Subject: short-stroke air cylinder for our hire fixtures

We hire out clamping and pressing fixtures to small factories and need a double-acting, short-stroke pneumatic cylinder for them, 5,000 a year. The fixtures get hard use. Both ends of the stroke must land softly, and our workshop must be able to change worn seals with hand tools. This is a mid-priced product: cost matters, but a leaking unit costs us a visit.

We need a 40 mm bore and 25 mm stroke. It must push 530 N at 6 bar, work at up to 10 bar and pass a 15 bar proof test, on filtered air from -20 to 80 °C. It moves 4 kg at 500 mm/s, or 38 kg at 160 mm/s. Our exhaust throttles keep to those limits, and our slides take side loads. Some customers run paint lines, so no copper alloys and no PTFE.

With the rod in and its thread included, it must fit 90 mm along the stroke, 60 mm across and 70 mm high, and weigh no more than 450 g. Units stand side by side, so both hoses come from one side and nothing stands out of the other three. Either end must bolt flat to a plate.

Fixed interfaces: 38 mm square hole pattern (VDMA 24562), for M6 screws at either end or M5 cap screws right through with sunk heads; G1/8 ports; M10 x 1.25 external rod thread with a lock nut. This version has no position sensing, but a sister version will share its outline, which needs T-slots (mouth 5.2, inside 6.5, depth 5, lip 1.8 mm) on the three free sides and round slots (neck 3.1, chamber 3.8 mm) on the port side.

We expect a maker with its own machining, grinding, assembly and test benches, and the usual suppliers of castings, forgings, profiles, sheet parts, plastics, rubber, plating and standard parts.

**Design reasoning**

## What the loads are

- Push at 6 bar: 0.6 MPa x 1,257 mm² = 754 N, against the 530 N asked. The next bore down, 32 mm, would give 483 N. At 10 bar the push is 1,257 N.
- Pull, with a 12 mm rod: 1,144 mm² gives 686 N at 6 bar and 1,144 N at 10 bar.
- Landing: 4 kg at 500 mm/s carries 0.50 J, and 38 kg at 160 mm/s carries 0.49 J. A linear stop that gives 0.9 mm peaks at 2 x (0.5 J / 0.9 mm + 1,257 N) = 3.6 kN. Elastomers stiffen, so I design for 3.8 kN, to be tested.

The landing, not the air pressure, sets the load on the end walls and the cover's fastening.

## Closing a short cylinder

| Choice | Option | Result |
|---|---|---|
| Rear end | **Blind bore, 5 mm wall** | No cover joint to leak; 78 mm overall |
| | Second cover, O-ring and ring | About 11.6 mm in place of 5, so about 85 mm overall. It fits, but adds three pieces and a leak path |
| Front cover | **Retaining ring** | Opens with pliers |
| | Screwed flange | Lies over the corner holes that the user's screws need |
| | Screwed-in cover, M42 | Fits, but needs locking against the blows and a special spanner |
| Soft landing | **Elastic rings** | 1 mm of length at each end |
| | Air cushions | The 90 mm limit leaves 7 mm an end, and each needs a needle and seal, all for 0.5 J |
| Port depth | **Local rib** | 53.5 mm wide, 61 mm high |
| | Larger square | 68.5 mm wide, over the 60 mm limit |

Along the axis the 55 mm body divides into rear wall 5, buffer 1, piston 9.5, buffer 1, stroke 25, and cover with its recess 13.5 mm.

## A profile that carries slots and ports

The slots and rib run the full length, so extrusion gives them at no machining cost. The section is solid, because the bore is blind. With 5 mm deep slots, a 53.5 mm square leaves 2.46 mm between slot corner and bore, and 2.26 mm at the cover's larger seat. At 15 bar the hoop stress there is 1.5 x 20.2 / 2.26 = 13 MPa, which is small for 6063-T6.

The G1/8 ports need 8 mm of full thread plus room for the tap, 11.7 mm in all. From the rib's top, 34.25 mm above the axis, that leaves 2.55 mm over the bore. From the flat side it would leave room for only 4.2 mm of hole.

The body is the heavy piece. Its 80 cm³ weigh about 217 g in aluminium; in steel they would weigh 630 g and break the mass limit alone.

## Getting air behind a parked piston

The rear port stands over the retracted piston, so a straight drop would open onto the guide band and seal. Instead a crescent pocket, 1.5 mm wide, is milled from inside the bore into the port's foot. Air passes the piston's chamfered rim to its rear face. A 2.8 mm drilling from the rear face, shut by a 3 mm ball, also meets the port's foot and the pocket.

At the front, a 2.8 mm drop leads into a gallery round the cover's 35 mm nose. At 500 mm/s the exhaust is 1,144 mm² x 500 mm/s = 572 cm³/s, or 93 m/s through 6.2 mm², well below the speed of sound. A shallow relief keeps the drop's edge off the piston seal during assembly.

## Stopping without sticking

A polyurethane ring sits in each piston face and stands 1 mm proud. Without air notches, a seated ring would shut off everything inside 27.9 mm diameter. The starting push at 6 bar would then be about 390 N, short of 530 N. Eight notches let the air through.

The rear wall thins to 2.5 mm in the middle, at a recess for the piston's hub. It meets the bore in a 1.5 mm radius, and I estimate about 90 MPa there under 3.8 kN. Each return stroke repeats it, as 45 ± 45 MPa. At that mean, 6063-T6 stands about 70 x (1 - 45 / 240) = 57 MPa of amplitude, but anodising lowers this, so the wall's life isn't shown. It must be worked out for the anodised radius before release, and the wall thickened if it falls short. The piston's 0.8 mm chamfer clears that radius; a sharp rim would touch it once the buffer had given 0.4 mm.

The cover passes the front blow through a 2.5 mm land: 3,800 / (π x 38.1 x 2.5) = 13 MPa in shear. Bending is worse: an estimated 66 MPa of tension at the root of the cover's boss and 94 MPa of compression at the root of its O-ring groove. Less the ring's 9 mm gap, the shoulder of its groove offers 140 mm², so it bears 27 MPa.

## Guiding and sealing the rod

The band sits behind the piston seal, as far from the bush as the piston allows. Their centres are 37.3 mm apart with the rod in, but only 12.3 mm with it out. A side force at the extended tip then loads the bush 5.7 times over, so the customer's slides are essential.

Bronze and PTFE-lined bushes are barred, which leads to acetal. A slit takes up its growth with heat. Lip seals close piston and rod, and an O-ring squeezed by 23% closes the cover.

The rod screws into the piston with M8 x 1. At 8 N m the preload is about 8 / (0.2 x 0.008) = 5 kN, or 3.5 kN if the tightening scatters by 30%. The air carries 1.26 kN of the 3.8 kN blow, which leaves 2.5 kN on the joint, so the shoulder stays shut.

## Pieces at 5,000 a year

| Piece | Material | Process and what it asks |
|---|---|---|
| Body | 6063-T6 | Extruded, sawn, milled, anodised; constant outline |
| Front cover | 6061-T6 | Turned, anodised; sealing and bush seats in one chucking |
| Piston | 6061-T6 | Turned; undercut face grooves milled |
| Piston rod | Stainless steel 303 | Turned, flats milled, shank ground |
| Rod bush | Acetal | Turned for its running fit, then slit |
| Guide band | Acetal | Injection moulded, open ring |
| Piston seal, rod seal | TPU | Injection moulded; gates and partings kept off running lips |
| Buffers (2) | TPU | Injection moulded; parted at the bead |
| O-ring 37.5 x 1.5 | Nitrile | Bought |
| Retaining ring, DIN 472, 40 mm | Spring steel | Bought |
| Ball, 3 mm | Stainless steel 420 | Bought |
| Thin nut, M10 x 1.25 | Zinc-plated steel | Bought |

There is no wiring. The hoses screw into the two ports in the rib.

## Building and reopening it

Press the ball into the body. Join rod and piston with locking compound while the bare rim can still be gripped, then add band, seal and buffers. Push this ram into the greased bore. Load the cover with rod seal, bush and O-ring, slide it over the rod, fit the ring and run on the nut.

For service, vent the air, then take off the nut and the ring. Pulling the rod brings the cover out ahead of the piston. The piston seal, O-ring and buffers are then free. The rod seal lies behind the bush, which must be squeezed shut at its slit to come out.

## Check against the brief

- Bore 40 mm, stroke 25 mm: met. Under pressure the cover moves 0.2 mm to its ring and the buffers give a little, so the stroke grows to about 25.5 mm.
- 530 N at 6 bar: met if friction takes less than 754 - 530 = 224 N; to be tested.
- 10 bar working, 15 bar proof: walls met by calculation; every unit to be proof tested. Leakage: not shown; every unit to be leak tested too.
- 4 kg at 500 mm/s, 38 kg at 160 mm/s, soft landing: sized for 0.5 J, but the rear wall's fatigue life is open; speed and life to be tested.
- -20 to 80 °C: to be tested.
- Size: met, 78 x 53.5 x 61 mm.
- Mass: met by estimate, 360 g against 450 g; to be weighed.
- Hoses on one side, three sides clear, flat ends: met. The cover's boss stays 0.6 mm behind the front face, or 0.4 mm under pressure.
- Holes, ports, rod thread and switch slots: met.
- No copper alloys or PTFE: met; the grease must comply too.
- Seal change with hand tools: met for piston seal and O-ring; rod seal to be tried, and the bush's barb changed if it won't come out.
- Volume: processes suit 5,000 a year. Cost: not costed.

Three trade-offs remain. Without throttles the piston would land faster than 500 mm/s, and the blow could exceed 3.8 kN and overload the rear wall in fatigue, so the throttles must stay fitted. The ring groove leaves only 1 mm of metal to the counterbores, though outside the pressurised length. Nothing stops the rod from turning, so the driven slide must.

design.py (build123d, millimetres) builds the pieces and their assembly, and ends with product, the parts list, where each made piece names the folder of its shop programs.

FILE: design.py
"""Double-acting short-stroke cylinder: 40 mm bore, 25 mm stroke, male rod thread, elastic end stops.

Every piece is built about its own Z axis, which points along the cylinder toward the rod end.
"""
import math

from build123d import *


# Ratings
BORE = 40
STROKE = 25
WORKING_BAR = 6
HIGHEST_BAR = 10
PROOF_BAR = 15

# Extruded profile; +Y points to the port rib
WIDTH = 53.5
HEIGHT = 61
LENGTH = 55
CORNER_R = 1
EDGE_R = 0.15
RIB_W = 15
RIB_TOP = HEIGHT - WIDTH / 2
CROWN_R = 30
VALLEY_W = 32.4
VALLEY_DEPTH = 2

T_SPACING = 17
T_MOUTH = 5.2
T_INSIDE = 6.5
T_DEPTH = 5
T_LIP = 1.8
T_CORNER_R = 0.4

# Two round slots for proximity switches of size 10
C_ANGLE = 22.7
C_CENTRE_R = 26.8
C_INSIDE = 3.8
C_NECK = 3.1
C_SHOULDER = 0.9

# Tapped holes are drawn as deep as the tap's tip goes
TAP_LEAD = 2.5  # pitches past the last full turn
CHIP_ROOM = 1.5  # pitches of core hole under the tip

# Mounting holes at both ends: VDMA 24562 pattern, M6, counterbored for ISO 4762 M5 through bolts
HOLE_PITCH = 38
HOLE_CORE = 5.1  # near the largest minor diameter of M6, so that an M5 bolt passes
HOLE_THREAD, HOLE_THREAD_PITCH = 6, 1  # drawn at the major diameter; the crests stand at the core's
HOLE_COUNTERSINK_D = 6.3  # a little past the thread as it is drawn
HOLE_FULL_THREAD = 12
HOLE_TAP_DEPTH = HOLE_FULL_THREAD + TAP_LEAD * HOLE_THREAD_PITCH
COUNTERBORE_D = 9
COUNTERBORE_DEPTH = 5.7

# Ports: ISO 228 G1/8, sealed on the rib's top; their flat floors leave 2.5 of wall to the bore
PORT_D = 9.73
PORT_PITCH = 0.907
PORT_CORE = 8.8
PORT_FULL_THREAD = 8  # DIN 3852-2; ISO 16030 asks for 7.4
PORT_TAP_DEPTH = round(PORT_FULL_THREAD + TAP_LEAD * PORT_PITCH, 1)
PORT_DEPTH = round(PORT_TAP_DEPTH + CHIP_ROOM * PORT_PITCH, 1)
REAR_PORT_Z = 9.5
FRONT_PORT_Z = LENGTH - 11
DRILL_POINT = 140

# Rear air way: a lengthwise drilling into the foot of the port, shut by a ball, and a pocket from it into the bore
PASSAGE_Y = 23.5
PASSAGE_D = 2.8
PASSAGE_DEPTH = 7
POCKET_D = 20
POCKET_W = 1.5  # ends behind the front edge of the guide band
SPOT_FACE_D = 8.5
SPOT_FACE_DEPTH = 0.5  # and the radius round its floor
BALL_D = 3
BALL_SEAT_D = 2.95  # reamed 0.05 tight
BALL_COUNTERSINK_D = 3.2
BALL_Z = 1.9  # below the mounting face
BALL_SEAT_DEPTH = round(BALL_Z + math.sqrt(BALL_D**2 - PASSAGE_D**2) / 2, 2)

# Piston rod
ROD_D = 12
ROD_PLAY = 0.03  # f7
ROD_STANDOUT = 8  # body to shoulder, retracted; keeps the flats' run-outs ahead of the wiper
ROD_THREAD, ROD_PITCH, ROD_THREAD_L = 10, 1.25, 15  # ISO 261 M10x1.25
ROD_RELIEF_D, ROD_RELIEF_W = 8.2, 2.2
SPIGOT_THREAD, SPIGOT_PITCH = 8, 1  # ISO 261 M8x1
SPIGOT_RELIEF_D, SPIGOT_RELIEF_W = 6.6, 1.6
FLATS_AF, FLATS_L = 10, 4.5  # for a 10 mm spanner
ROD_LEAD_L, ROD_LEAD_ANGLE = 1.2, 20  # lead-in for the rod seal; the flats run out at the same angle
FLATS_BLEND_R = 4  # from flat to run-out

# Lock nut, run on by hand, to be jammed against the user's fitting
NUT_AF, NUT_H, NUT_BEVEL = 16, 5, 30  # thin nut M10
NUT_GAP = 3  # from the rod's shoulder

# Piston
PISTON_D = 39.4  # clears the bore on the thinnest guide band
PISTON_L = 9.5
PISTON_REAR_CHAMFER = 0.8  # clears the radius round the floor, and lets the air in behind the piston
PISTON_LAND = 1.1
PILOT_DEPTH = 1
HUB_D, HUB_L = 12, 2.5  # gives the rod's thread a full diameter of grip
BAND_GROOVE_D, BAND_GROOVE_W = 37, 2.2
SEAL_GROOVE_D, SEAL_GROOVE_W = 32, 4
BAND_GROOVE_Z = PISTON_LAND
SEAL_GROOVE_Z = PISTON_L - PISTON_LAND - SEAL_GROOVE_W
FACE_GROOVE_ID, FACE_GROOVE_OD, FACE_GROOVE_DEPTH = 15.4, 28, 1.8
UNDERCUT, UNDERCUT_W = 0.5, 1  # holds the buffer's bead
SPIGOT_L = HUB_L + PISTON_L - PILOT_DEPTH - 0.1  # it ends inside the hub

# Buffers
BUFFER_PROUD = 1
BUFFER_H = FACE_GROOVE_DEPTH + BUFFER_PROUD
BUFFER_ID, BUFFER_OD = 16.4, 27.9  # room to bulge inward
BEAD, BEAD_H = 0.45, 0.95
NOTCH_COUNT, NOTCH_W, NOTCH_DEPTH = 8, 2, 0.8

# Guide band
BAND_OD, BAND_W, BAND_GAP = 39.8, 2, 2

# Lip seals, drawn free
LIP_SQUEEZE = 0.3  # on each lip and bead
LIP_RELIEF = 0.2  # the heel stands back from the running face
LIP_LEAD = 0.3  # each sealing edge stands back from the end of its lip, behind a chamfer
LIP_TIP = 0.6
PISTON_SEAL_W, PISTON_SEAL_FOOT, PISTON_SEAL_WEB = 3.6, 1.4, 0.9
PISTON_LIP_T, PISTON_LIP_W = 0.8, 3.3  # at the root; over both lips, which end inside the foot's width
FOOT_BEAD_SPACING, FOOT_BEAD_W = 1.8, 0.3
ROD_SEAL_H, ROD_SEAL_CUP, ROD_LIP_T = 3.6, 1.8, 0.6
ROD_LIP_Z = 0.3  # the running lip ends short of the outer one, so that the air always gets into the cup
WIPER_T, WIPER_SQUEEZE = 0.6, 0.15

# Bore, from the rear face
FLOOR_Z = 5  # the rear wall takes the piston's strike on every return stroke
FLOOR_R = 1.5  # from floor to bore
POCKET_Z = FLOOR_Z + 1.2  # the air pocket keeps out of the root of that radius, and opens onto the piston's chamfer
FLOOR_RECESS_D = HUB_D + 1  # takes the piston's hub
PISTON_Z = FLOOR_Z + BUFFER_PROUD
COVER_Z = PISTON_Z + PISTON_L + BUFFER_PROUD + STROKE
SEAT_D = 40.4  # H8; just enough over the bore to give the cover a cone to stop on
LEAD_ANGLE = 30  # of most cones that a seal or snap fit passes
CONE_Z = 43.4  # the cover's stop and the piston seal's lead-in
MOUTH_LEAD = 0.7
GROOVE_LEAD = 0.6  # leads the seals out of the ring groove into the seat

# Front air way: a drop from the rear half of the port's floor, behind the cover's cone and ahead of the piston seal
FRONT_DROP_Z = CONE_Z - PASSAGE_D / 2 - 0.2
FRONT_DROP_Y = BORE / 2 - 0.5
PORT_RELIEF_DEPTH, PORT_RELIEF_W = 0.4, 3.4  # keeps the drop's edge off the piston seal on its way in
PORT_RELIEF_Z = FRONT_DROP_Z - PASSAGE_D / 2

# Ring groove to DIN 472 for size 40: 42.5 +0.25 x 1.85, with the standard's 3.8 of margin. It is cut at the top of that band,
# which leaves it 1.15 deep in the seat and 1 of wall to the counterbores. It bears 20 kN; the piston strikes with 3.8 kN at 10 bar.
RING_GROOVE_D, RING_GROOVE_W = 42.7, 1.85
RING_MARGIN = 3.8
RING_GROOVE_Z = LENGTH - RING_MARGIN - RING_GROOVE_W

# Retaining ring, DIN 472 40 x 1.75, as fitted
RING_T, RING_BACK, RING_END = 1.75, 3.9, 2
RING_LUG, RING_EYE, RING_GAP = 5.8, 2.5, 9  # the gap lets it close to the seat's size

# Front cover, from its nose. The strike of 3.8 kN puts 40 MPa of tension on the land under the ring and 66 on the boss's root.
COVER_L = LENGTH - COVER_Z - 0.6  # its boss stays behind the mounting face, under pressure too
COVER_D = SEAT_D - 0.05  # h7, which makes the fit H8/e7
COVER_CONE_Z = CONE_Z - COVER_Z
COVER_LEAD = 0.4  # the cone runs on into the bore
RING_PLAY = 0.1  # leaves the ring 0.04 to 0.42 of room at the limits; the air holds the cover against it
COVER_FACE_Z = RING_GROOVE_Z - COVER_Z - RING_PLAY
NOSE_D = 35  # leaves an air gallery under the front port
BOSS_D, BOSS_R = 25, 2  # inside the 27.4 that the closed ring leaves clear
O_RING_ID, O_RING_CORD = 37.5, 1.5
O_GROOVE_D, O_GROOVE_W, O_GROOVE_R = 38.1, 2.1, 0.3  # h8; squeezes the cord by 15 to 27% at the limits
O_GROOVE_LAND = 2.5  # carries the whole end load to the ring
O_GROOVE_Z = COVER_FACE_Z - O_GROOVE_LAND - O_GROOVE_W

# Rod bush: a slit sleeve that clips into the cover. At the limits the rod has 0.05 to 0.13 of play in it, and 0.03 less at 80 C.
BUSH_SEAT_D, BUSH_L = 18, 8  # seat H7, bush h7
BUSH_ID = 12.03  # H8
BUSH_SLIT = 2.5  # closes to let the barb in, takes up the growth with heat, and passes the air to the rod seal
BARB, BARB_L = 0.3, 0.85  # once the rod is in, it can't leave its groove
BARB_GROOVE_D, BARB_GROOVE_W = BUSH_SEAT_D + 2 * BARB + 0.2, 1.1

# Seat of the rod seal: open toward the nose. The seal goes in heel first, and the bush shuts the seat behind it.
CUP_SEAT_D = 16.5  # H9
CUP_LIP_D, CUP_LIP_W = 14, 1  # the wall that the air presses the heel against
CUP_FLOOR_Z = COVER_L - CUP_LIP_W

# Shared by all pieces
CHAMFER = 0.3
SHOULDER_Z = PISTON_Z + PISTON_L - PILOT_DEPTH
SHANK_L = LENGTH + ROD_STANDOUT - SHOULDER_Z
LEAD = math.tan(math.radians(LEAD_ANGLE))
ROD_LEAD = math.tan(math.radians(ROD_LEAD_ANGLE))
ON_END = (Align.CENTER, Align.CENTER, Align.MIN)


def half_section(points):
    """A closed outline of (radius, z) in the XZ plane, to be revolved about Z."""
    with BuildSketch(Plane.XZ) as section:
        with BuildLine():
            Polyline(*points, close=True)
        make_face()
    return section.sketch


def drilling(diameter, depth):
    """The half section of a drilled hole that runs from z = 0 along +Z and ends in the drill's point."""
    point = diameter / 2 / math.tan(math.radians(DRILL_POINT / 2))
    return half_section([(0, 0), (diameter / 2, 0), (diameter / 2, depth), (0, depth + point)])


def body_profile():
    """The extruded section: a square with a port rib, six T-slots and two round slots."""
    half = WIDTH / 2
    with BuildSketch(mode=Mode.PRIVATE) as t_slots:
        with GridLocations(0, T_SPACING, 1, 2):
            with Locations((half - T_DEPTH, 0)):
                Rectangle(T_DEPTH - T_LIP, T_INSIDE, align=(Align.MIN, Align.CENTER))
                Rectangle(T_DEPTH + 1, T_MOUTH, align=(Align.MIN, Align.CENTER))
    with BuildSketch(mode=Mode.PRIVATE) as round_slot:
        with BuildLine():
            bottom = CenterArc((0, 0), C_INSIDE / 2, 90, 180)
            Polyline(bottom @ 1, (C_SHOULDER, -C_INSIDE / 2), (C_SHOULDER, C_INSIDE / 2), bottom @ 0)
        make_face()
        Rectangle(CROWN_R - C_CENTRE_R + 1, C_NECK, align=(Align.MIN, Align.CENTER))
    with BuildSketch(mode=Mode.PRIVATE) as crown:
        Circle(CROWN_R)
        Rectangle(VALLEY_W, CROWN_R, align=(Align.CENTER, Align.MIN), mode=Mode.INTERSECT)
    with BuildSketch() as profile:
        RectangleRounded(WIDTH, WIDTH, CORNER_R)
        with Locations((0, half)):
            Trapezoid(VALLEY_W, VALLEY_DEPTH, 45, rotation=180, align=(Align.CENTER, Align.MIN), mode=Mode.SUBTRACT)
        add(crown.sketch)
        Rectangle(RIB_W, RIB_TOP, align=(Align.CENTER, Align.MIN))
        with PolarLocations(0, 3, start_angle=180, angular_range=180, endpoint=True):
            add(t_slots.sketch, mode=Mode.SUBTRACT)
        with PolarLocations(C_CENTRE_R, 2, start_angle=90 - C_ANGLE, angular_range=2 * C_ANGLE, endpoint=True):
            add(round_slot.sketch, mode=Mode.SUBTRACT)

        def slot_corners(*depths):
            """The corners of the T-slots that lie at these depths under their faces."""
            return [v for v in profile.vertices()
                    if min(abs(v.X), abs(v.Y)) < T_SPACING and v.Y < T_SPACING
                    and any(math.isclose(half - max(abs(v.X), abs(v.Y)), depth, abs_tol=1e-4) for depth in depths)]

        fillet(slot_corners(0, T_DEPTH), T_CORNER_R)
        crown_corners = [v for v in profile.vertices() if v.Y > 0 and abs(v.X) < VALLEY_W / 2 + 1
                         and math.hypot(v.X, v.Y) > C_CENTRE_R + C_SHOULDER / 2]
        fillet(slot_corners(T_LIP) + crown_corners, EDGE_R)
    return profile.sketch


def make_body():
    """Z = 0 at the closed rear face."""
    bore, seat, groove = BORE / 2, SEAT_D / 2, RING_GROOVE_D / 2
    rear_face, front_face = Plane((0, 0, 0), z_dir=(0, 0, -1)), Plane.XY.offset(LENGTH)
    with BuildPart() as body:
        extrude(body_profile(), amount=LENGTH)
        # Blind bore with the cover's cone and seat, the ring groove and a lead-in
        revolve(half_section([
            (0, FLOOR_Z), (bore, FLOOR_Z), (bore, CONE_Z), (seat, CONE_Z + (seat - bore) / LEAD),
            (seat, RING_GROOVE_Z - GROOVE_LEAD), (seat + GROOVE_LEAD * LEAD, RING_GROOVE_Z),
            (groove, RING_GROOVE_Z), (groove, LENGTH - RING_MARGIN), (seat, LENGTH - RING_MARGIN),
            (seat, LENGTH - MOUTH_LEAD), (seat + MOUTH_LEAD * LEAD, LENGTH), (0, LENGTH)]), Axis.Z, mode=Mode.SUBTRACT)
        # Radius round the floor
        fillet([e for e in body.edges().filter_by(GeomType.CIRCLE)
                if math.isclose(e.radius, bore) and math.isclose(e.arc_center.Z, FLOOR_Z)], FLOOR_R)
        # Recess in the floor for the piston's hub
        with Locations((0, 0, FLOOR_Z - HUB_L)):
            Cylinder(FLOOR_RECESS_D / 2, HUB_L, align=ON_END, mode=Mode.SUBTRACT)
        # Crescent relief under the front port, with a ramp that leads the piston seal back onto the bore
        with BuildSketch(Plane.XY.offset(PORT_RELIEF_Z)) as relief:
            with Locations((0, bore + PORT_RELIEF_DEPTH - POCKET_D / 2)):
                Circle(POCKET_D / 2)
        extrude(amount=PORT_RELIEF_W, mode=Mode.SUBTRACT)
        extrude(relief.sketch, amount=2 * PORT_RELIEF_DEPTH / LEAD, dir=Vector(0, -LEAD, -1).normalized(), mode=Mode.SUBTRACT)
        # Mounting holes, counterbored, countersunk and tapped at the rear and likewise at the front
        for face in (rear_face, front_face):
            with Locations(face), GridLocations(HOLE_PITCH, HOLE_PITCH, 2, 2):
                CounterBoreHole(HOLE_THREAD / 2, COUNTERBORE_D / 2, COUNTERBORE_DEPTH, COUNTERBORE_DEPTH + HOLE_TAP_DEPTH)
                with Locations((0, 0, -COUNTERBORE_DEPTH)):
                    Cone(0, HOLE_COUNTERSINK_D / 2, HOLE_COUNTERSINK_D / 2, align=(Align.CENTER, Align.CENTER, Align.MAX), mode=Mode.SUBTRACT)
        with GridLocations(HOLE_PITCH, HOLE_PITCH, 2, 2):
            Cylinder(HOLE_CORE / 2, LENGTH, align=ON_END, mode=Mode.SUBTRACT)
        # Ports
        with Locations(*(Plane((0, RIB_TOP, z), z_dir=(0, -1, 0)) for z in (REAR_PORT_Z, FRONT_PORT_Z))):
            Cylinder(PORT_CORE / 2, PORT_DEPTH, align=ON_END, mode=Mode.SUBTRACT)
            Cylinder(PORT_D / 2, PORT_TAP_DEPTH, align=ON_END, mode=Mode.SUBTRACT)
        # Drop from the front port into the bore
        with Locations(Plane((0, RIB_TOP, FRONT_DROP_Z), z_dir=(0, -1, 0))):
            Cylinder(PASSAGE_D / 2, RIB_TOP - FRONT_DROP_Y, align=ON_END, mode=Mode.SUBTRACT)
        # Lengthwise drilling with the ball's seat, its countersink and the spot face
        passage = Axis((0, PASSAGE_Y, 0), (0, 0, 1))
        revolve(Pos(0, PASSAGE_Y) * drilling(PASSAGE_D, PASSAGE_DEPTH), passage, mode=Mode.SUBTRACT)
        with Locations((0, PASSAGE_Y)):
            Cylinder(BALL_SEAT_D / 2, BALL_SEAT_DEPTH, align=ON_END, mode=Mode.SUBTRACT)
        with Locations((0, PASSAGE_Y, SPOT_FACE_DEPTH)):
            Cone(BALL_COUNTERSINK_D / 2, 0, BALL_COUNTERSINK_D / 2, align=ON_END, mode=Mode.SUBTRACT)
        with BuildSketch(Plane.XZ.offset(-PASSAGE_Y)) as spot_face:
            Rectangle(SPOT_FACE_D / 2, 2 * SPOT_FACE_DEPTH, align=(Align.MIN, Align.CENTER))
            fillet(spot_face.vertices().group_by(Axis.X)[-1].sort_by(Axis.Y)[-1], SPOT_FACE_DEPTH)
        revolve(axis=passage, mode=Mode.SUBTRACT)
        # Pocket from the end of the bore into the drilling and the port's foot
        with Locations((0, PASSAGE_Y - POCKET_D / 2, POCKET_Z)):
            Cylinder(POCKET_D / 2, POCKET_W, align=ON_END, mode=Mode.SUBTRACT)
    return body.part


def make_front_cover():
    """Z = 0 at the nose, which the front buffer meets"""
    rim, nose, boss, root = COVER_D / 2, NOSE_D / 2, BOSS_D / 2, O_GROOVE_D / 2
    seat, cup, lip = BUSH_SEAT_D / 2, CUP_SEAT_D / 2, CUP_LIP_D / 2
    step = COVER_CONE_Z - COVER_LEAD
    with BuildPart() as cover:
        revolve(half_section([
            (seat + CHAMFER, 0), (nose - CHAMFER, 0), (nose, CHAMFER), (nose, step),
            (BORE / 2 - COVER_LEAD * LEAD, step), (rim, COVER_CONE_Z + (rim - BORE / 2) / LEAD),
            (rim, COVER_FACE_Z), (boss, COVER_FACE_Z), (boss, COVER_L - CHAMFER), (boss - CHAMFER, COVER_L),
            (lip + CHAMFER, COVER_L), (lip, COVER_L - CHAMFER), (lip, CUP_FLOOR_Z), (cup, CUP_FLOOR_Z),
            (cup, BUSH_L + CHAMFER), (cup + CHAMFER * LEAD, BUSH_L), (seat, BUSH_L), (seat, CHAMFER / LEAD)]), Axis.Z)
        # Radius at the boss's root
        fillet([e for e in cover.edges().filter_by(GeomType.CIRCLE)
                if math.isclose(e.radius, boss) and math.isclose(e.arc_center.Z, COVER_FACE_Z)], BOSS_R)
        # O-ring groove, with round roots
        with BuildSketch(Plane.XZ):
            with Locations((root, O_GROOVE_Z)):
                RectangleRounded(2 * O_RING_CORD, O_GROOVE_W, O_GROOVE_R, align=(Align.MIN, Align.MIN))
        revolve(axis=Axis.Z, mode=Mode.SUBTRACT)
        # Groove for the bush's barb
        with Locations((0, 0, BUSH_L - BARB_GROOVE_W)):
            Cylinder(BARB_GROOVE_D / 2, BARB_GROOVE_W, align=ON_END, mode=Mode.SUBTRACT)
    return cover.part


def make_piston():
    """Z = 0 at the rear face"""
    inner, outer = FACE_GROOVE_ID / 2, FACE_GROOVE_OD / 2
    with BuildPart() as piston:
        Cylinder(PISTON_D / 2, PISTON_L, align=ON_END)
        chamfer(piston.edges().filter_by(GeomType.CIRCLE).sort_by(Axis.Z)[0], PISTON_REAR_CHAMFER)
        chamfer(piston.edges().filter_by(GeomType.CIRCLE).sort_by(Axis.Z)[-1], CHAMFER)
        with Locations((0, 0, -HUB_L)):
            Cylinder(HUB_D / 2, HUB_L, align=ON_END)
        # Grooves for the guide band and the seal
        for z, root_d, width in ((BAND_GROOVE_Z, BAND_GROOVE_D, BAND_GROOVE_W), (SEAL_GROOVE_Z, SEAL_GROOVE_D, SEAL_GROOVE_W)):
            with BuildSketch(Plane.XY.offset(z)):
                Circle(BORE / 2)
                Circle(root_d / 2, mode=Mode.SUBTRACT)
            extrude(amount=width, mode=Mode.SUBTRACT)
        # Undercut face grooves for the buffers
        groove = revolve(half_section([
            (inner, 0), (outer + CHAMFER, 0), (outer, CHAMFER), (outer, FACE_GROOVE_DEPTH - UNDERCUT_W),
            (outer + UNDERCUT, FACE_GROOVE_DEPTH - UNDERCUT_W), (outer + UNDERCUT, FACE_GROOVE_DEPTH),
            (inner, FACE_GROOVE_DEPTH)]), Axis.Z, mode=Mode.SUBTRACT)
        mirror(groove, Plane.XY.offset(PISTON_L / 2), mode=Mode.SUBTRACT)
        # Thread and pilot for the rod
        revolve(half_section([
            (0, -HUB_L), (SPIGOT_THREAD / 2, -HUB_L), (SPIGOT_THREAD / 2, PISTON_L - PILOT_DEPTH),
            (ROD_D / 2, PISTON_L - PILOT_DEPTH), (ROD_D / 2, PISTON_L - CHAMFER), (ROD_D / 2 + CHAMFER, PISTON_L),
            (0, PISTON_L)]), Axis.Z, mode=Mode.SUBTRACT)
    return piston.part


def make_piston_rod():
    """Z = 0 at the shoulder that bears on the piston"""
    shank, spigot, stud = (ROD_D - ROD_PLAY) / 2, SPIGOT_THREAD / 2, ROD_THREAD / 2
    spigot_neck, stud_neck, tip = SPIGOT_RELIEF_D / 2, ROD_RELIEF_D / 2, SHANK_L + ROD_THREAD_L
    spigot_lead, stud_lead = spigot - spigot_neck, stud - stud_neck
    with BuildPart() as rod:
        revolve(half_section([
            (0, -SPIGOT_L), (spigot_neck, -SPIGOT_L), (spigot, spigot_lead - SPIGOT_L),
            (spigot, -SPIGOT_RELIEF_W), (spigot_neck, -SPIGOT_RELIEF_W), (spigot_neck, 0),
            (shank - CHAMFER, 0), (shank, CHAMFER), (shank, SHANK_L - ROD_LEAD_L),
            (shank - ROD_LEAD_L * ROD_LEAD, SHANK_L),
            (stud_neck, SHANK_L), (stud_neck, SHANK_L + ROD_RELIEF_W), (stud, SHANK_L + ROD_RELIEF_W),
            (stud, tip - stud_lead), (stud_neck, tip), (0, tip)]), Axis.Z)
        # Spanner flats, with run-outs that lift the seal's lips onto the shank
        flat, clear = FLATS_AF / 2, ROD_D / 2 + 1
        with BuildSketch(Plane.XZ) as flats:
            with BuildLine():
                Polyline((flat, SHANK_L), (flat, SHANK_L - FLATS_L), (clear, SHANK_L - FLATS_L - (clear - flat) / ROD_LEAD),
                         (clear, SHANK_L), close=True)
            make_face()
            fillet(flats.vertices().sort_by(Axis.Y)[1], FLATS_BLEND_R)
            mirror(about=Plane.YZ)
        extrude(amount=ROD_D / 2, both=True, mode=Mode.SUBTRACT)
    return rod.part


def make_rod_bush():
    """A slit sleeve with a barb on the end that goes in first; Z = 0 at the cover's nose"""
    inner, outer = BUSH_ID / 2, BUSH_SEAT_D / 2
    with BuildPart() as bush:
        revolve(half_section([
            (inner + CHAMFER, 0), (outer, 0), (outer, BUSH_L - BARB_L), (outer + BARB, BUSH_L - BARB_L),
            (outer + BARB, BUSH_L - BARB / LEAD), (outer, BUSH_L), (inner + CHAMFER, BUSH_L),
            (inner, BUSH_L - CHAMFER), (inner, CHAMFER)]), Axis.Z)
        Box(BUSH_SLIT, BUSH_SEAT_D, BUSH_L, align=(Align.CENTER, Align.MIN, Align.MIN), mode=Mode.SUBTRACT)
    return bush.part


def make_guide_band():
    """A split ring that springs over the piston's land"""
    with BuildPart() as band:
        with BuildSketch():
            Circle(BAND_OD / 2)
            Circle(BAND_GROOVE_D / 2, mode=Mode.SUBTRACT)
            Rectangle(BAND_GAP, BORE, align=(Align.CENTER, Align.MIN), mode=Mode.SUBTRACT)
        extrude(amount=BAND_W)
    return band.part


def make_piston_seal():
    """Two lips back to back, each spread by the air on its side, on a solid foot with two beads; Z = 0 in the web"""
    bead, foot = SEAL_GROOVE_D / 2 - LIP_SQUEEZE, SEAL_GROOVE_D / 2 + LIP_RELIEF
    edge, waist = BORE / 2 + LIP_SQUEEZE, BORE / 2 - LIP_RELIEF
    face, web, end = PISTON_SEAL_W / 2, PISTON_SEAL_WEB / 2, PISTON_LIP_W / 2
    tip = edge - LIP_LEAD * LEAD
    with BuildPart() as seal:
        revolve(half_section([
            (foot, 0), (waist, 0), (edge, end - LIP_LEAD), (tip, end), (tip - LIP_TIP, end), (BORE / 2 - PISTON_LIP_T, web),
            (foot + PISTON_SEAL_FOOT + LIP_RELIEF, web), (foot + PISTON_SEAL_FOOT, face), (foot, face),
            (bead, (FOOT_BEAD_SPACING + FOOT_BEAD_W) / 2), (bead, (FOOT_BEAD_SPACING - FOOT_BEAD_W) / 2)]), Axis.Z)
        mirror(about=Plane.XY)
    return seal.part


def make_rod_seal():
    """A cup that opens toward the air, with a wiper lip on its back; Z = 0 at the end of the outer lip"""
    inner, outer = ROD_D / 2 - LIP_SQUEEZE, CUP_SEAT_D / 2 + LIP_SQUEEZE
    inner_tip, outer_tip = inner + LIP_LEAD * LEAD, outer - LIP_LEAD * LEAD
    inner_heel, outer_heel = ROD_D / 2 + LIP_RELIEF, CUP_SEAT_D / 2 - LIP_RELIEF / 4
    wiper, top = ROD_D / 2 - WIPER_SQUEEZE, ROD_SEAL_H + CUP_LIP_W
    with BuildPart() as seal:
        revolve(half_section([
            (inner_tip, ROD_LIP_Z), (inner_tip + LIP_TIP, ROD_LIP_Z), (inner_heel + ROD_LIP_T, ROD_SEAL_CUP),
            (outer_heel - ROD_LIP_T, ROD_SEAL_CUP), (outer_tip - LIP_TIP, 0), (outer_tip, 0), (outer, ROD_LIP_Z + LIP_LEAD),
            (outer_heel, ROD_SEAL_CUP), (outer_heel, ROD_SEAL_H - CHAMFER), (outer_heel - CHAMFER, ROD_SEAL_H),
            (CUP_LIP_D / 2 - LIP_RELIEF, ROD_SEAL_H), (wiper + WIPER_T, top), (wiper, top), (wiper, top - LIP_LEAD),
            (inner_heel, ROD_SEAL_H - LIP_LEAD), (inner_heel, ROD_SEAL_CUP), (inner, ROD_LIP_Z + LIP_LEAD)]), Axis.Z)
    return seal.part


def make_buffer():
    """Z = 0 on the floor of the piston's face groove"""
    inner, outer = BUFFER_ID / 2, BUFFER_OD / 2
    with BuildPart() as buffer:
        revolve(half_section([
            (inner, 0), (outer, 0), (outer + BEAD, BEAD / LEAD), (outer + BEAD, BEAD_H), (outer, BEAD_H),
            (outer, BUFFER_H), (inner, BUFFER_H)]), Axis.Z)
        # Notches let the air past the seated buffer
        with BuildSketch(Plane.XY.offset(BUFFER_H)):
            with PolarLocations((inner + outer) / 2, NOTCH_COUNT):
                Rectangle(outer - inner + 1, NOTCH_W)
        extrude(amount=-NOTCH_DEPTH, mode=Mode.SUBTRACT)
    return buffer.part


def make_retaining_ring():
    """DIN 472 as it sits in its groove"""
    outer = RING_GROOVE_D / 2
    eye_r = outer - RING_LUG / 2
    eye_angle = math.degrees(math.asin((RING_GAP + RING_LUG) / 2 / eye_r))
    with BuildPart() as ring:
        with BuildSketch():
            Circle(outer)
            with Locations((0, (RING_END - RING_BACK) / 2)):
                Circle(outer - (RING_BACK + RING_END) / 2, mode=Mode.SUBTRACT)
            with PolarLocations(eye_r, 2, start_angle=270 - eye_angle, angular_range=2 * eye_angle, endpoint=True):
                RectangleRounded(RING_LUG, RING_LUG, RING_EYE / 2)
                Circle(RING_EYE / 2, mode=Mode.SUBTRACT)
            Circle(outer, mode=Mode.INTERSECT)
            Rectangle(RING_GAP, RING_GROOVE_D, align=(Align.CENTER, Align.MAX), mode=Mode.SUBTRACT)
        extrude(amount=RING_T)
    return ring.part


def make_o_ring():
    """Seals the cover in its seat"""
    with BuildPart() as o_ring:
        Torus((O_RING_ID + O_RING_CORD) / 2, O_RING_CORD / 2)
    return o_ring.part


def make_ball():
    """Shuts the lengthwise drilling."""
    with BuildPart() as ball:
        Sphere(BALL_D / 2)
    return ball.part


def make_rod_nut():
    """Thin lock nut M10x1.25"""
    flat, corner = NUT_AF / 2, NUT_AF / math.sqrt(3)
    with BuildPart() as nut:
        with BuildSketch():
            RegularPolygon(corner, 6)
        extrude(amount=NUT_H)
        bevel = (corner - flat + 1) * math.tan(math.radians(NUT_BEVEL))
        revolve(half_section([(ROD_THREAD / 2, 0), (flat, 0), (corner + 1, bevel), (corner + 1, NUT_H - bevel),
                              (flat, NUT_H), (ROD_THREAD / 2, NUT_H)]), Axis.Z, mode=Mode.INTERSECT)
    return nut.part


def point(along, up=0):
    """A place in the product, so far ahead of the rear face and so far above the axis."""
    return [0, along, WIDTH / 2 + up]


def station(along, up=0, way=1):
    """Lays a piece on the cylinder's axis, with its Z toward the rod end (way 1) or toward the rear (way -1)."""
    return Plane(tuple(point(along, up)), x_dir=(-way, 0, 0), z_dir=(0, way, 0)).location


def fit(diameter, z, size, **more):
    """Limits for a round face about a piece's Z axis, by a point on its skin."""
    return {"at": [diameter / 2, 0, z], "size": size, **more}


def level(diameter, z, place):
    """How far a face may lie off its place along a piece's Z axis, by a point on it."""
    return {"at": [diameter / 2, 0, z], "place": place}


def force(bar):
    """Theoretical push in newtons."""
    return round(bar / 10 * math.pi * BORE**2 / 4)


if __name__ == "__main__":
    buffer = make_buffer()
    assembly = Compound(children=[
        station(0) * make_body(),  # Body-1
        station(BALL_Z, PASSAGE_Y) * make_ball(),  # Passage ball-1
        station(COVER_Z) * make_front_cover(),  # Front cover-1
        station(COVER_Z) * make_rod_bush(),  # Rod bush-1
        station(COVER_Z + CUP_FLOOR_Z - ROD_SEAL_H) * make_rod_seal(),  # Rod seal-1
        station(COVER_Z + O_GROOVE_Z + O_GROOVE_W / 2) * make_o_ring(),  # Cover O-ring-1
        station(RING_GROOVE_Z) * make_retaining_ring(),  # Retaining ring-1
        station(PISTON_Z) * make_piston(),  # Piston-1
        station(SHOULDER_Z) * make_piston_rod(),  # Piston rod-1
        station(PISTON_Z + BAND_GROOVE_Z + (BAND_GROOVE_W - BAND_W) / 2) * make_guide_band(),  # Guide band-1
        station(PISTON_Z + SEAL_GROOVE_Z + SEAL_GROOVE_W / 2) * make_piston_seal(),  # Piston seal-1
        station(PISTON_Z + FACE_GROOVE_DEPTH, way=-1) * buffer,  # Buffer-1
        station(PISTON_Z + PISTON_L - FACE_GROOVE_DEPTH) * buffer,  # Buffer-2
        station(LENGTH + ROD_STANDOUT + NUT_GAP) * make_rod_nut(),  # Rod nut-1
    ])

    FRONT, REAR = [0, 1, 0], [0, -1, 0]
    ROD_TIP = point(LENGTH + ROD_STANDOUT + ROD_THREAD_L)
    product = {
        "name": "Short-stroke pneumatic cylinder, 40 mm bore, 25 mm stroke",
        "yearly": 5000,
        "pieces": {
            "Body": {"folder": "body", "material": "aluminium 6063-T6", "finish": "anodised aluminium"},
            "Front cover": {"folder": "front_cover", "material": "aluminium 6061-T6", "finish": "anodised aluminium"},
            "Piston": {"folder": "piston", "material": "aluminium 6061-T6", "finish": "aluminium",
                       "threads": [{"male": False, "d": SPIGOT_THREAD, "pitch": SPIGOT_PITCH, "from": [0, 0, -HUB_L], "to": [0, 0, PISTON_L - PILOT_DEPTH]}]},
            "Piston rod": {"folder": "piston_rod", "material": "stainless steel 303", "finish": "stainless steel",
                           "threads": [{"male": True, "d": SPIGOT_THREAD, "pitch": SPIGOT_PITCH, "from": [0, 0, -SPIGOT_L], "to": [0, 0, -SPIGOT_RELIEF_W]},
                                       {"male": True, "d": ROD_THREAD, "pitch": ROD_PITCH, "from": [0, 0, SHANK_L + ROD_RELIEF_W], "to": [0, 0, SHANK_L + ROD_THREAD_L]}]},
            "Rod bush": {"folder": "rod_bush", "material": "acetal (POM)", "finish": "white plastic"},
            "Guide band": {"folder": "guide_band", "material": "acetal (POM)", "finish": "white plastic", "flexible": True},
            "Piston seal": {"folder": "piston_seal", "material": "TPU", "finish": "#2f6fb0 plastic"},
            "Rod seal": {"folder": "rod_seal", "material": "TPU", "finish": "#2f6fb0 plastic"},
            "Buffer": {"folder": "buffer", "material": "TPU", "finish": "#d8c080 plastic"},
            "Cover O-ring": {"bought": f"ORING {O_RING_ID}x{O_RING_CORD}", "material": "rubber NBR", "finish": "black rubber"},
            "Retaining ring": {"bought": "DIN 472 internal retaining ring (circlip) 40 x 1.75", "material": "spring steel",
                               "finish": "blackened steel", "grams": 4.7, "flexible": True},
            "Passage ball": {"bought": f"BALL {BALL_D}", "material": "stainless steel 420", "finish": "stainless steel"},
            "Rod nut": {"bought": f"ISO4035 M{ROD_THREAD}x{ROD_PITCH}", "finish": "zinc steel"},  # with the fine pitch it is ISO 8675
        },
        # The lock nut rides with the ram as it is shipped, loose on its thread; in use it is jammed against the fitting
        "bodies": {
            "housing": ["Body-1", "Passage ball-1", "Front cover-1", "Rod bush-1", "Rod seal-1", "Cover O-ring-1", "Retaining ring-1"],
            "ram": ["Piston-1", "Piston rod-1", "Guide band-1", "Piston seal-1", "Buffer-1", "Buffer-2", "Rod nut-1"],
        },
        "joins": [
            ["Passage ball-1", "Body-1", "press"],
            ["Rod bush-1", "Front cover-1", "snap"],  # its barb
            ["Retaining ring-1", "Body-1", "snap"],
            ["Guide band-1", "Piston-1", "snap"],
            ["Buffer-1", "Piston-1", "snap"],
            ["Buffer-2", "Piston-1", "snap"],
            ["Piston rod-1", "Piston-1", "glue"],  # the thread carries the load; anaerobic compound only locks and seals it
        ],
        # Nothing keeps the round rod from turning; only its stroke is driven.
        "joints": [{"name": "stroke", "type": "turn-slide", "on": "housing", "moves": "ram", "at": point(COVER_Z), "axis": FRONT, "range": [0, STROKE]}],
        # Under pressure the cover stands 0.2 off its cone and each buffer gives 0.15, so the stroke at 6 bar is about 25.5
        "stops": [{"joint": "stroke.slide", "at": 0, "between": ["Buffer-1", "Body-1"]},
                  {"joint": "stroke.slide", "at": STROKE, "between": ["Buffer-2", "Front cover-1"]}],
        # Rated and peak are the theoretical push at 6 and 10 bar; the pull is 686 and 1144 N. As on all cylinders with elastic stops,
        # speed and payload are separate limits under one impact energy, 0.5 J: full speed with 4 kg, 160 mm/s with the whole
        # payload, set by the machine's throttles
        "drives": [{"joint": "stroke.slide", "by": ["Body-1", "Piston-1"], "rated": force(WORKING_BAR), "peak": force(HIGHEST_BAR), "speed": 500, "brake": False}],
        "tools": [{"on": "Piston rod-1", "at": ROD_TIP, "payload_kg": 38}],  # half of the push, along the rod; the machine's guide takes side loads
        # Supply: filtered air, 1 to 10 bar, 0.42 litres a cycle at 6 bar, from the machine's 5/2 valve, whose stop button vents it.
        # The rear port extends the rod and the front port retracts it. There is no electric part.
        "cables": [],
        "order": [
            {"put": ["Body-1"]},
            {"put": ["Passage ball-1"], "from": REAR, "travel": 10},
            {"group": "ram", "steps": [
                {"put": ["Piston-1"]},
                {"put": ["Piston rod-1"], "from": FRONT, "travel": 20},  # 8 N m, while a collet can still grip the piston's bare rim
                {"put": ["Guide band-1"], "from": REAR, "travel": 15},
                {"put": ["Piston seal-1"], "from": FRONT, "travel": 70},
                {"put": ["Buffer-1"], "from": REAR, "travel": 10},
                {"put": ["Buffer-2"], "from": FRONT, "travel": 70}]},
            {"put": ["@ram"], "from": FRONT, "travel": 60},
            {"group": "cover", "steps": [
                {"put": ["Front cover-1"]},
                {"put": ["Rod seal-1"], "from": REAR, "travel": 15},
                {"put": ["Rod bush-1"], "from": REAR, "travel": 15},
                {"put": ["Cover O-ring-1"], "from": REAR, "travel": 12}]},
            {"put": ["@cover"], "from": FRONT, "travel": 45},
            {"put": ["Retaining ring-1"], "from": FRONT, "travel": 40},
            {"put": ["Rod nut-1"], "from": FRONT, "travel": 20},
        ],
        "show": [{"move": {"stroke.turn": 180}, "seconds": 0.8},
                 {"move": {"stroke.slide": STROKE}, "seconds": 1}, {"move": {"stroke.slide": STROKE}, "seconds": 0.7},
                 {"move": {"stroke.slide": 0}, "seconds": 1}, {"move": {"stroke.slide": 0}, "seconds": 0.5},
                 {"move": {"stroke.slide": STROKE}, "seconds": 0.6}, {"move": {"stroke.slide": STROKE}, "seconds": 0.7},
                 {"move": {"stroke.slide": 0}, "seconds": 0.7}],
        # Limits hold on the finished pieces, after anodising. The cones' places are gauged from datum A with a taper plug and ring.
        "tolerances": {
            "Body": {"general": "ISO 2768-mK", "datums": [[WIDTH / 2 - 1, 0, LENGTH], [BORE / 2, 0, LENGTH / 2], [0, RIB_TOP, LENGTH / 2]],
                     "features": [fit(BORE, LENGTH / 2, "H9", ra=0.4),
                                  fit(SEAT_D, COVER_Z + O_GROOVE_Z, "H8", position=0.03, ra=0.8),
                                  fit(RING_GROOVE_D, RING_GROOVE_Z + RING_GROOVE_W / 2, "JS10"),
                                  level((SEAT_D + RING_GROOVE_D) / 2, LENGTH - RING_MARGIN, 0.05),
                                  level(BUFFER_OD, FLOOR_Z, 0.1),
                                  {"at": [BALL_SEAT_D / 2, PASSAGE_Y, BALL_Z], "size": [-0.03, 0.01], "ra": 0.8}],
                     "cones": [level(BORE, CONE_Z, 0.05)]},
            "Front cover": {"general": "ISO 2768-mK", "datums": [[BORE / 2 - 1, 0, COVER_FACE_Z], [COVER_D / 2, 0, COVER_FACE_Z - O_GROOVE_LAND / 2]],
                            "features": [fit(COVER_D, COVER_FACE_Z - O_GROOVE_LAND / 2, "h7"),
                                         fit(COVER_D, O_GROOVE_Z - CHAMFER, "h7"),
                                         fit(O_GROOVE_D, O_GROOVE_Z + O_GROOVE_W / 2, "h8", position=0.03, ra=1.6),
                                         fit(BUSH_SEAT_D, BUSH_L / 2, "H7", position=0.03),
                                         fit(CUP_SEAT_D, CUP_FLOOR_Z - ROD_SEAL_H / 2, "H9", position=0.03, ra=1.6),
                                         level(BUFFER_OD, 0, 0.1),
                                         level(BUSH_SEAT_D, BUSH_L, 0.05)],
                            "cones": [level(BORE, COVER_CONE_Z, 0.06)]},
            # The bush is gauged before it is slit
            "Rod bush": {"general": "ISO 2768-fK", "datums": [[(BUSH_SEAT_D + BUSH_ID) / 4, 0, BUSH_L], [BUSH_SEAT_D / 2, 0, BUSH_L / 2]],
                         "features": [fit(BUSH_SEAT_D, BUSH_L / 2, "h7"),
                                      fit(BUSH_ID, BUSH_L / 2, "H8", position=0.03, ra=0.8)]},
            "Piston rod": {"general": "ISO 2768-mK", "datums": [[(ROD_D - ROD_PLAY) / 2, 0, SHANK_L / 2], [SPIGOT_THREAD / 2 + 1, 0, 0]],
                           "features": [fit(ROD_D - ROD_PLAY, SHANK_L / 2, [-0.004, 0.014], ra=0.2)]},  # 12 f7
            "Piston": {"general": "ISO 2768-fK", "datums": [[SPIGOT_THREAD / 2 + 1, 0, PISTON_L - PILOT_DEPTH], [ROD_D / 2, 0, PISTON_L - PILOT_DEPTH / 2]],
                       "features": [fit(ROD_D, PISTON_L - PILOT_DEPTH / 2, "H8"),
                                    fit(PISTON_D, SEAL_GROOVE_Z - PISTON_LAND / 2, "h9", position=0.03),
                                    fit(BAND_GROOVE_D, BAND_GROOVE_Z + BAND_GROOVE_W / 2, "h8", position=0.03),
                                    fit(SEAL_GROOVE_D, SEAL_GROOVE_Z + SEAL_GROOVE_W / 2, "h9", position=0.03, ra=1.6)]},
            # Gauged on a mandrel of the groove's size, the band stands 0.1 or more over the piston's rim and has 0.1 or more of play
            "Guide band": {"general": "ISO 2768-mK", "datums": [[(BAND_OD + BAND_GROOVE_D) / 4, 0, 0], [BAND_GROOVE_D / 2, 0, BAND_W / 2]],
                           "features": [fit(BAND_OD, BAND_W / 2, [-0.1, 0.1])]},
        },
        "carries": [{"on": ["Piston rod-1"], "newtons": force(WORKING_BAR), "way": REAR}],
        "stands": False,
        "mounted": ["Body-1"],
        "spec": {
            "size": [WIDTH, LENGTH + ROD_STANDOUT + ROD_THREAD_L, HEIGHT],
            "grams": 360,
            "celsius": [-20, 80],
            "mates": [["Body-1", "G1/8"], ["Body-1", "M6"], ["Body-1", f"holes {HOLE_PITCH}"], ["Piston rod-1", f"M{ROD_THREAD}x{ROD_PITCH}"]],
            "work": [{"drive": "stroke.slide", "by": "fluid", "out": "stroke.slide", "travel": STROKE, "newtons": 530, "rated": force(WORKING_BAR)}],
            "loads": [{"in": "Body-1", "bar": PROOF_BAR}, {"on": "Piston rod-1", "newtons": force(HIGHEST_BAR), "way": REAR, "at": ROD_TIP}],
            # Each way ends blind in its chamber, and the air leaves by the port that it came in by
            "flows": [{"of": "air", "bar": HIGHEST_BAR, "in": point(REAR_PORT_Z, RIB_TOP - 1), "out": point(FLOOR_Z + BUFFER_PROUD / 2, -BORE / 2 + 3), "bore": 2},
                      {"of": "air", "bar": HIGHEST_BAR, "in": point(FRONT_PORT_Z, RIB_TOP - 1), "out": point(COVER_Z - STROKE / 2, -BORE / 4), "bore": 2}],
        },
    }
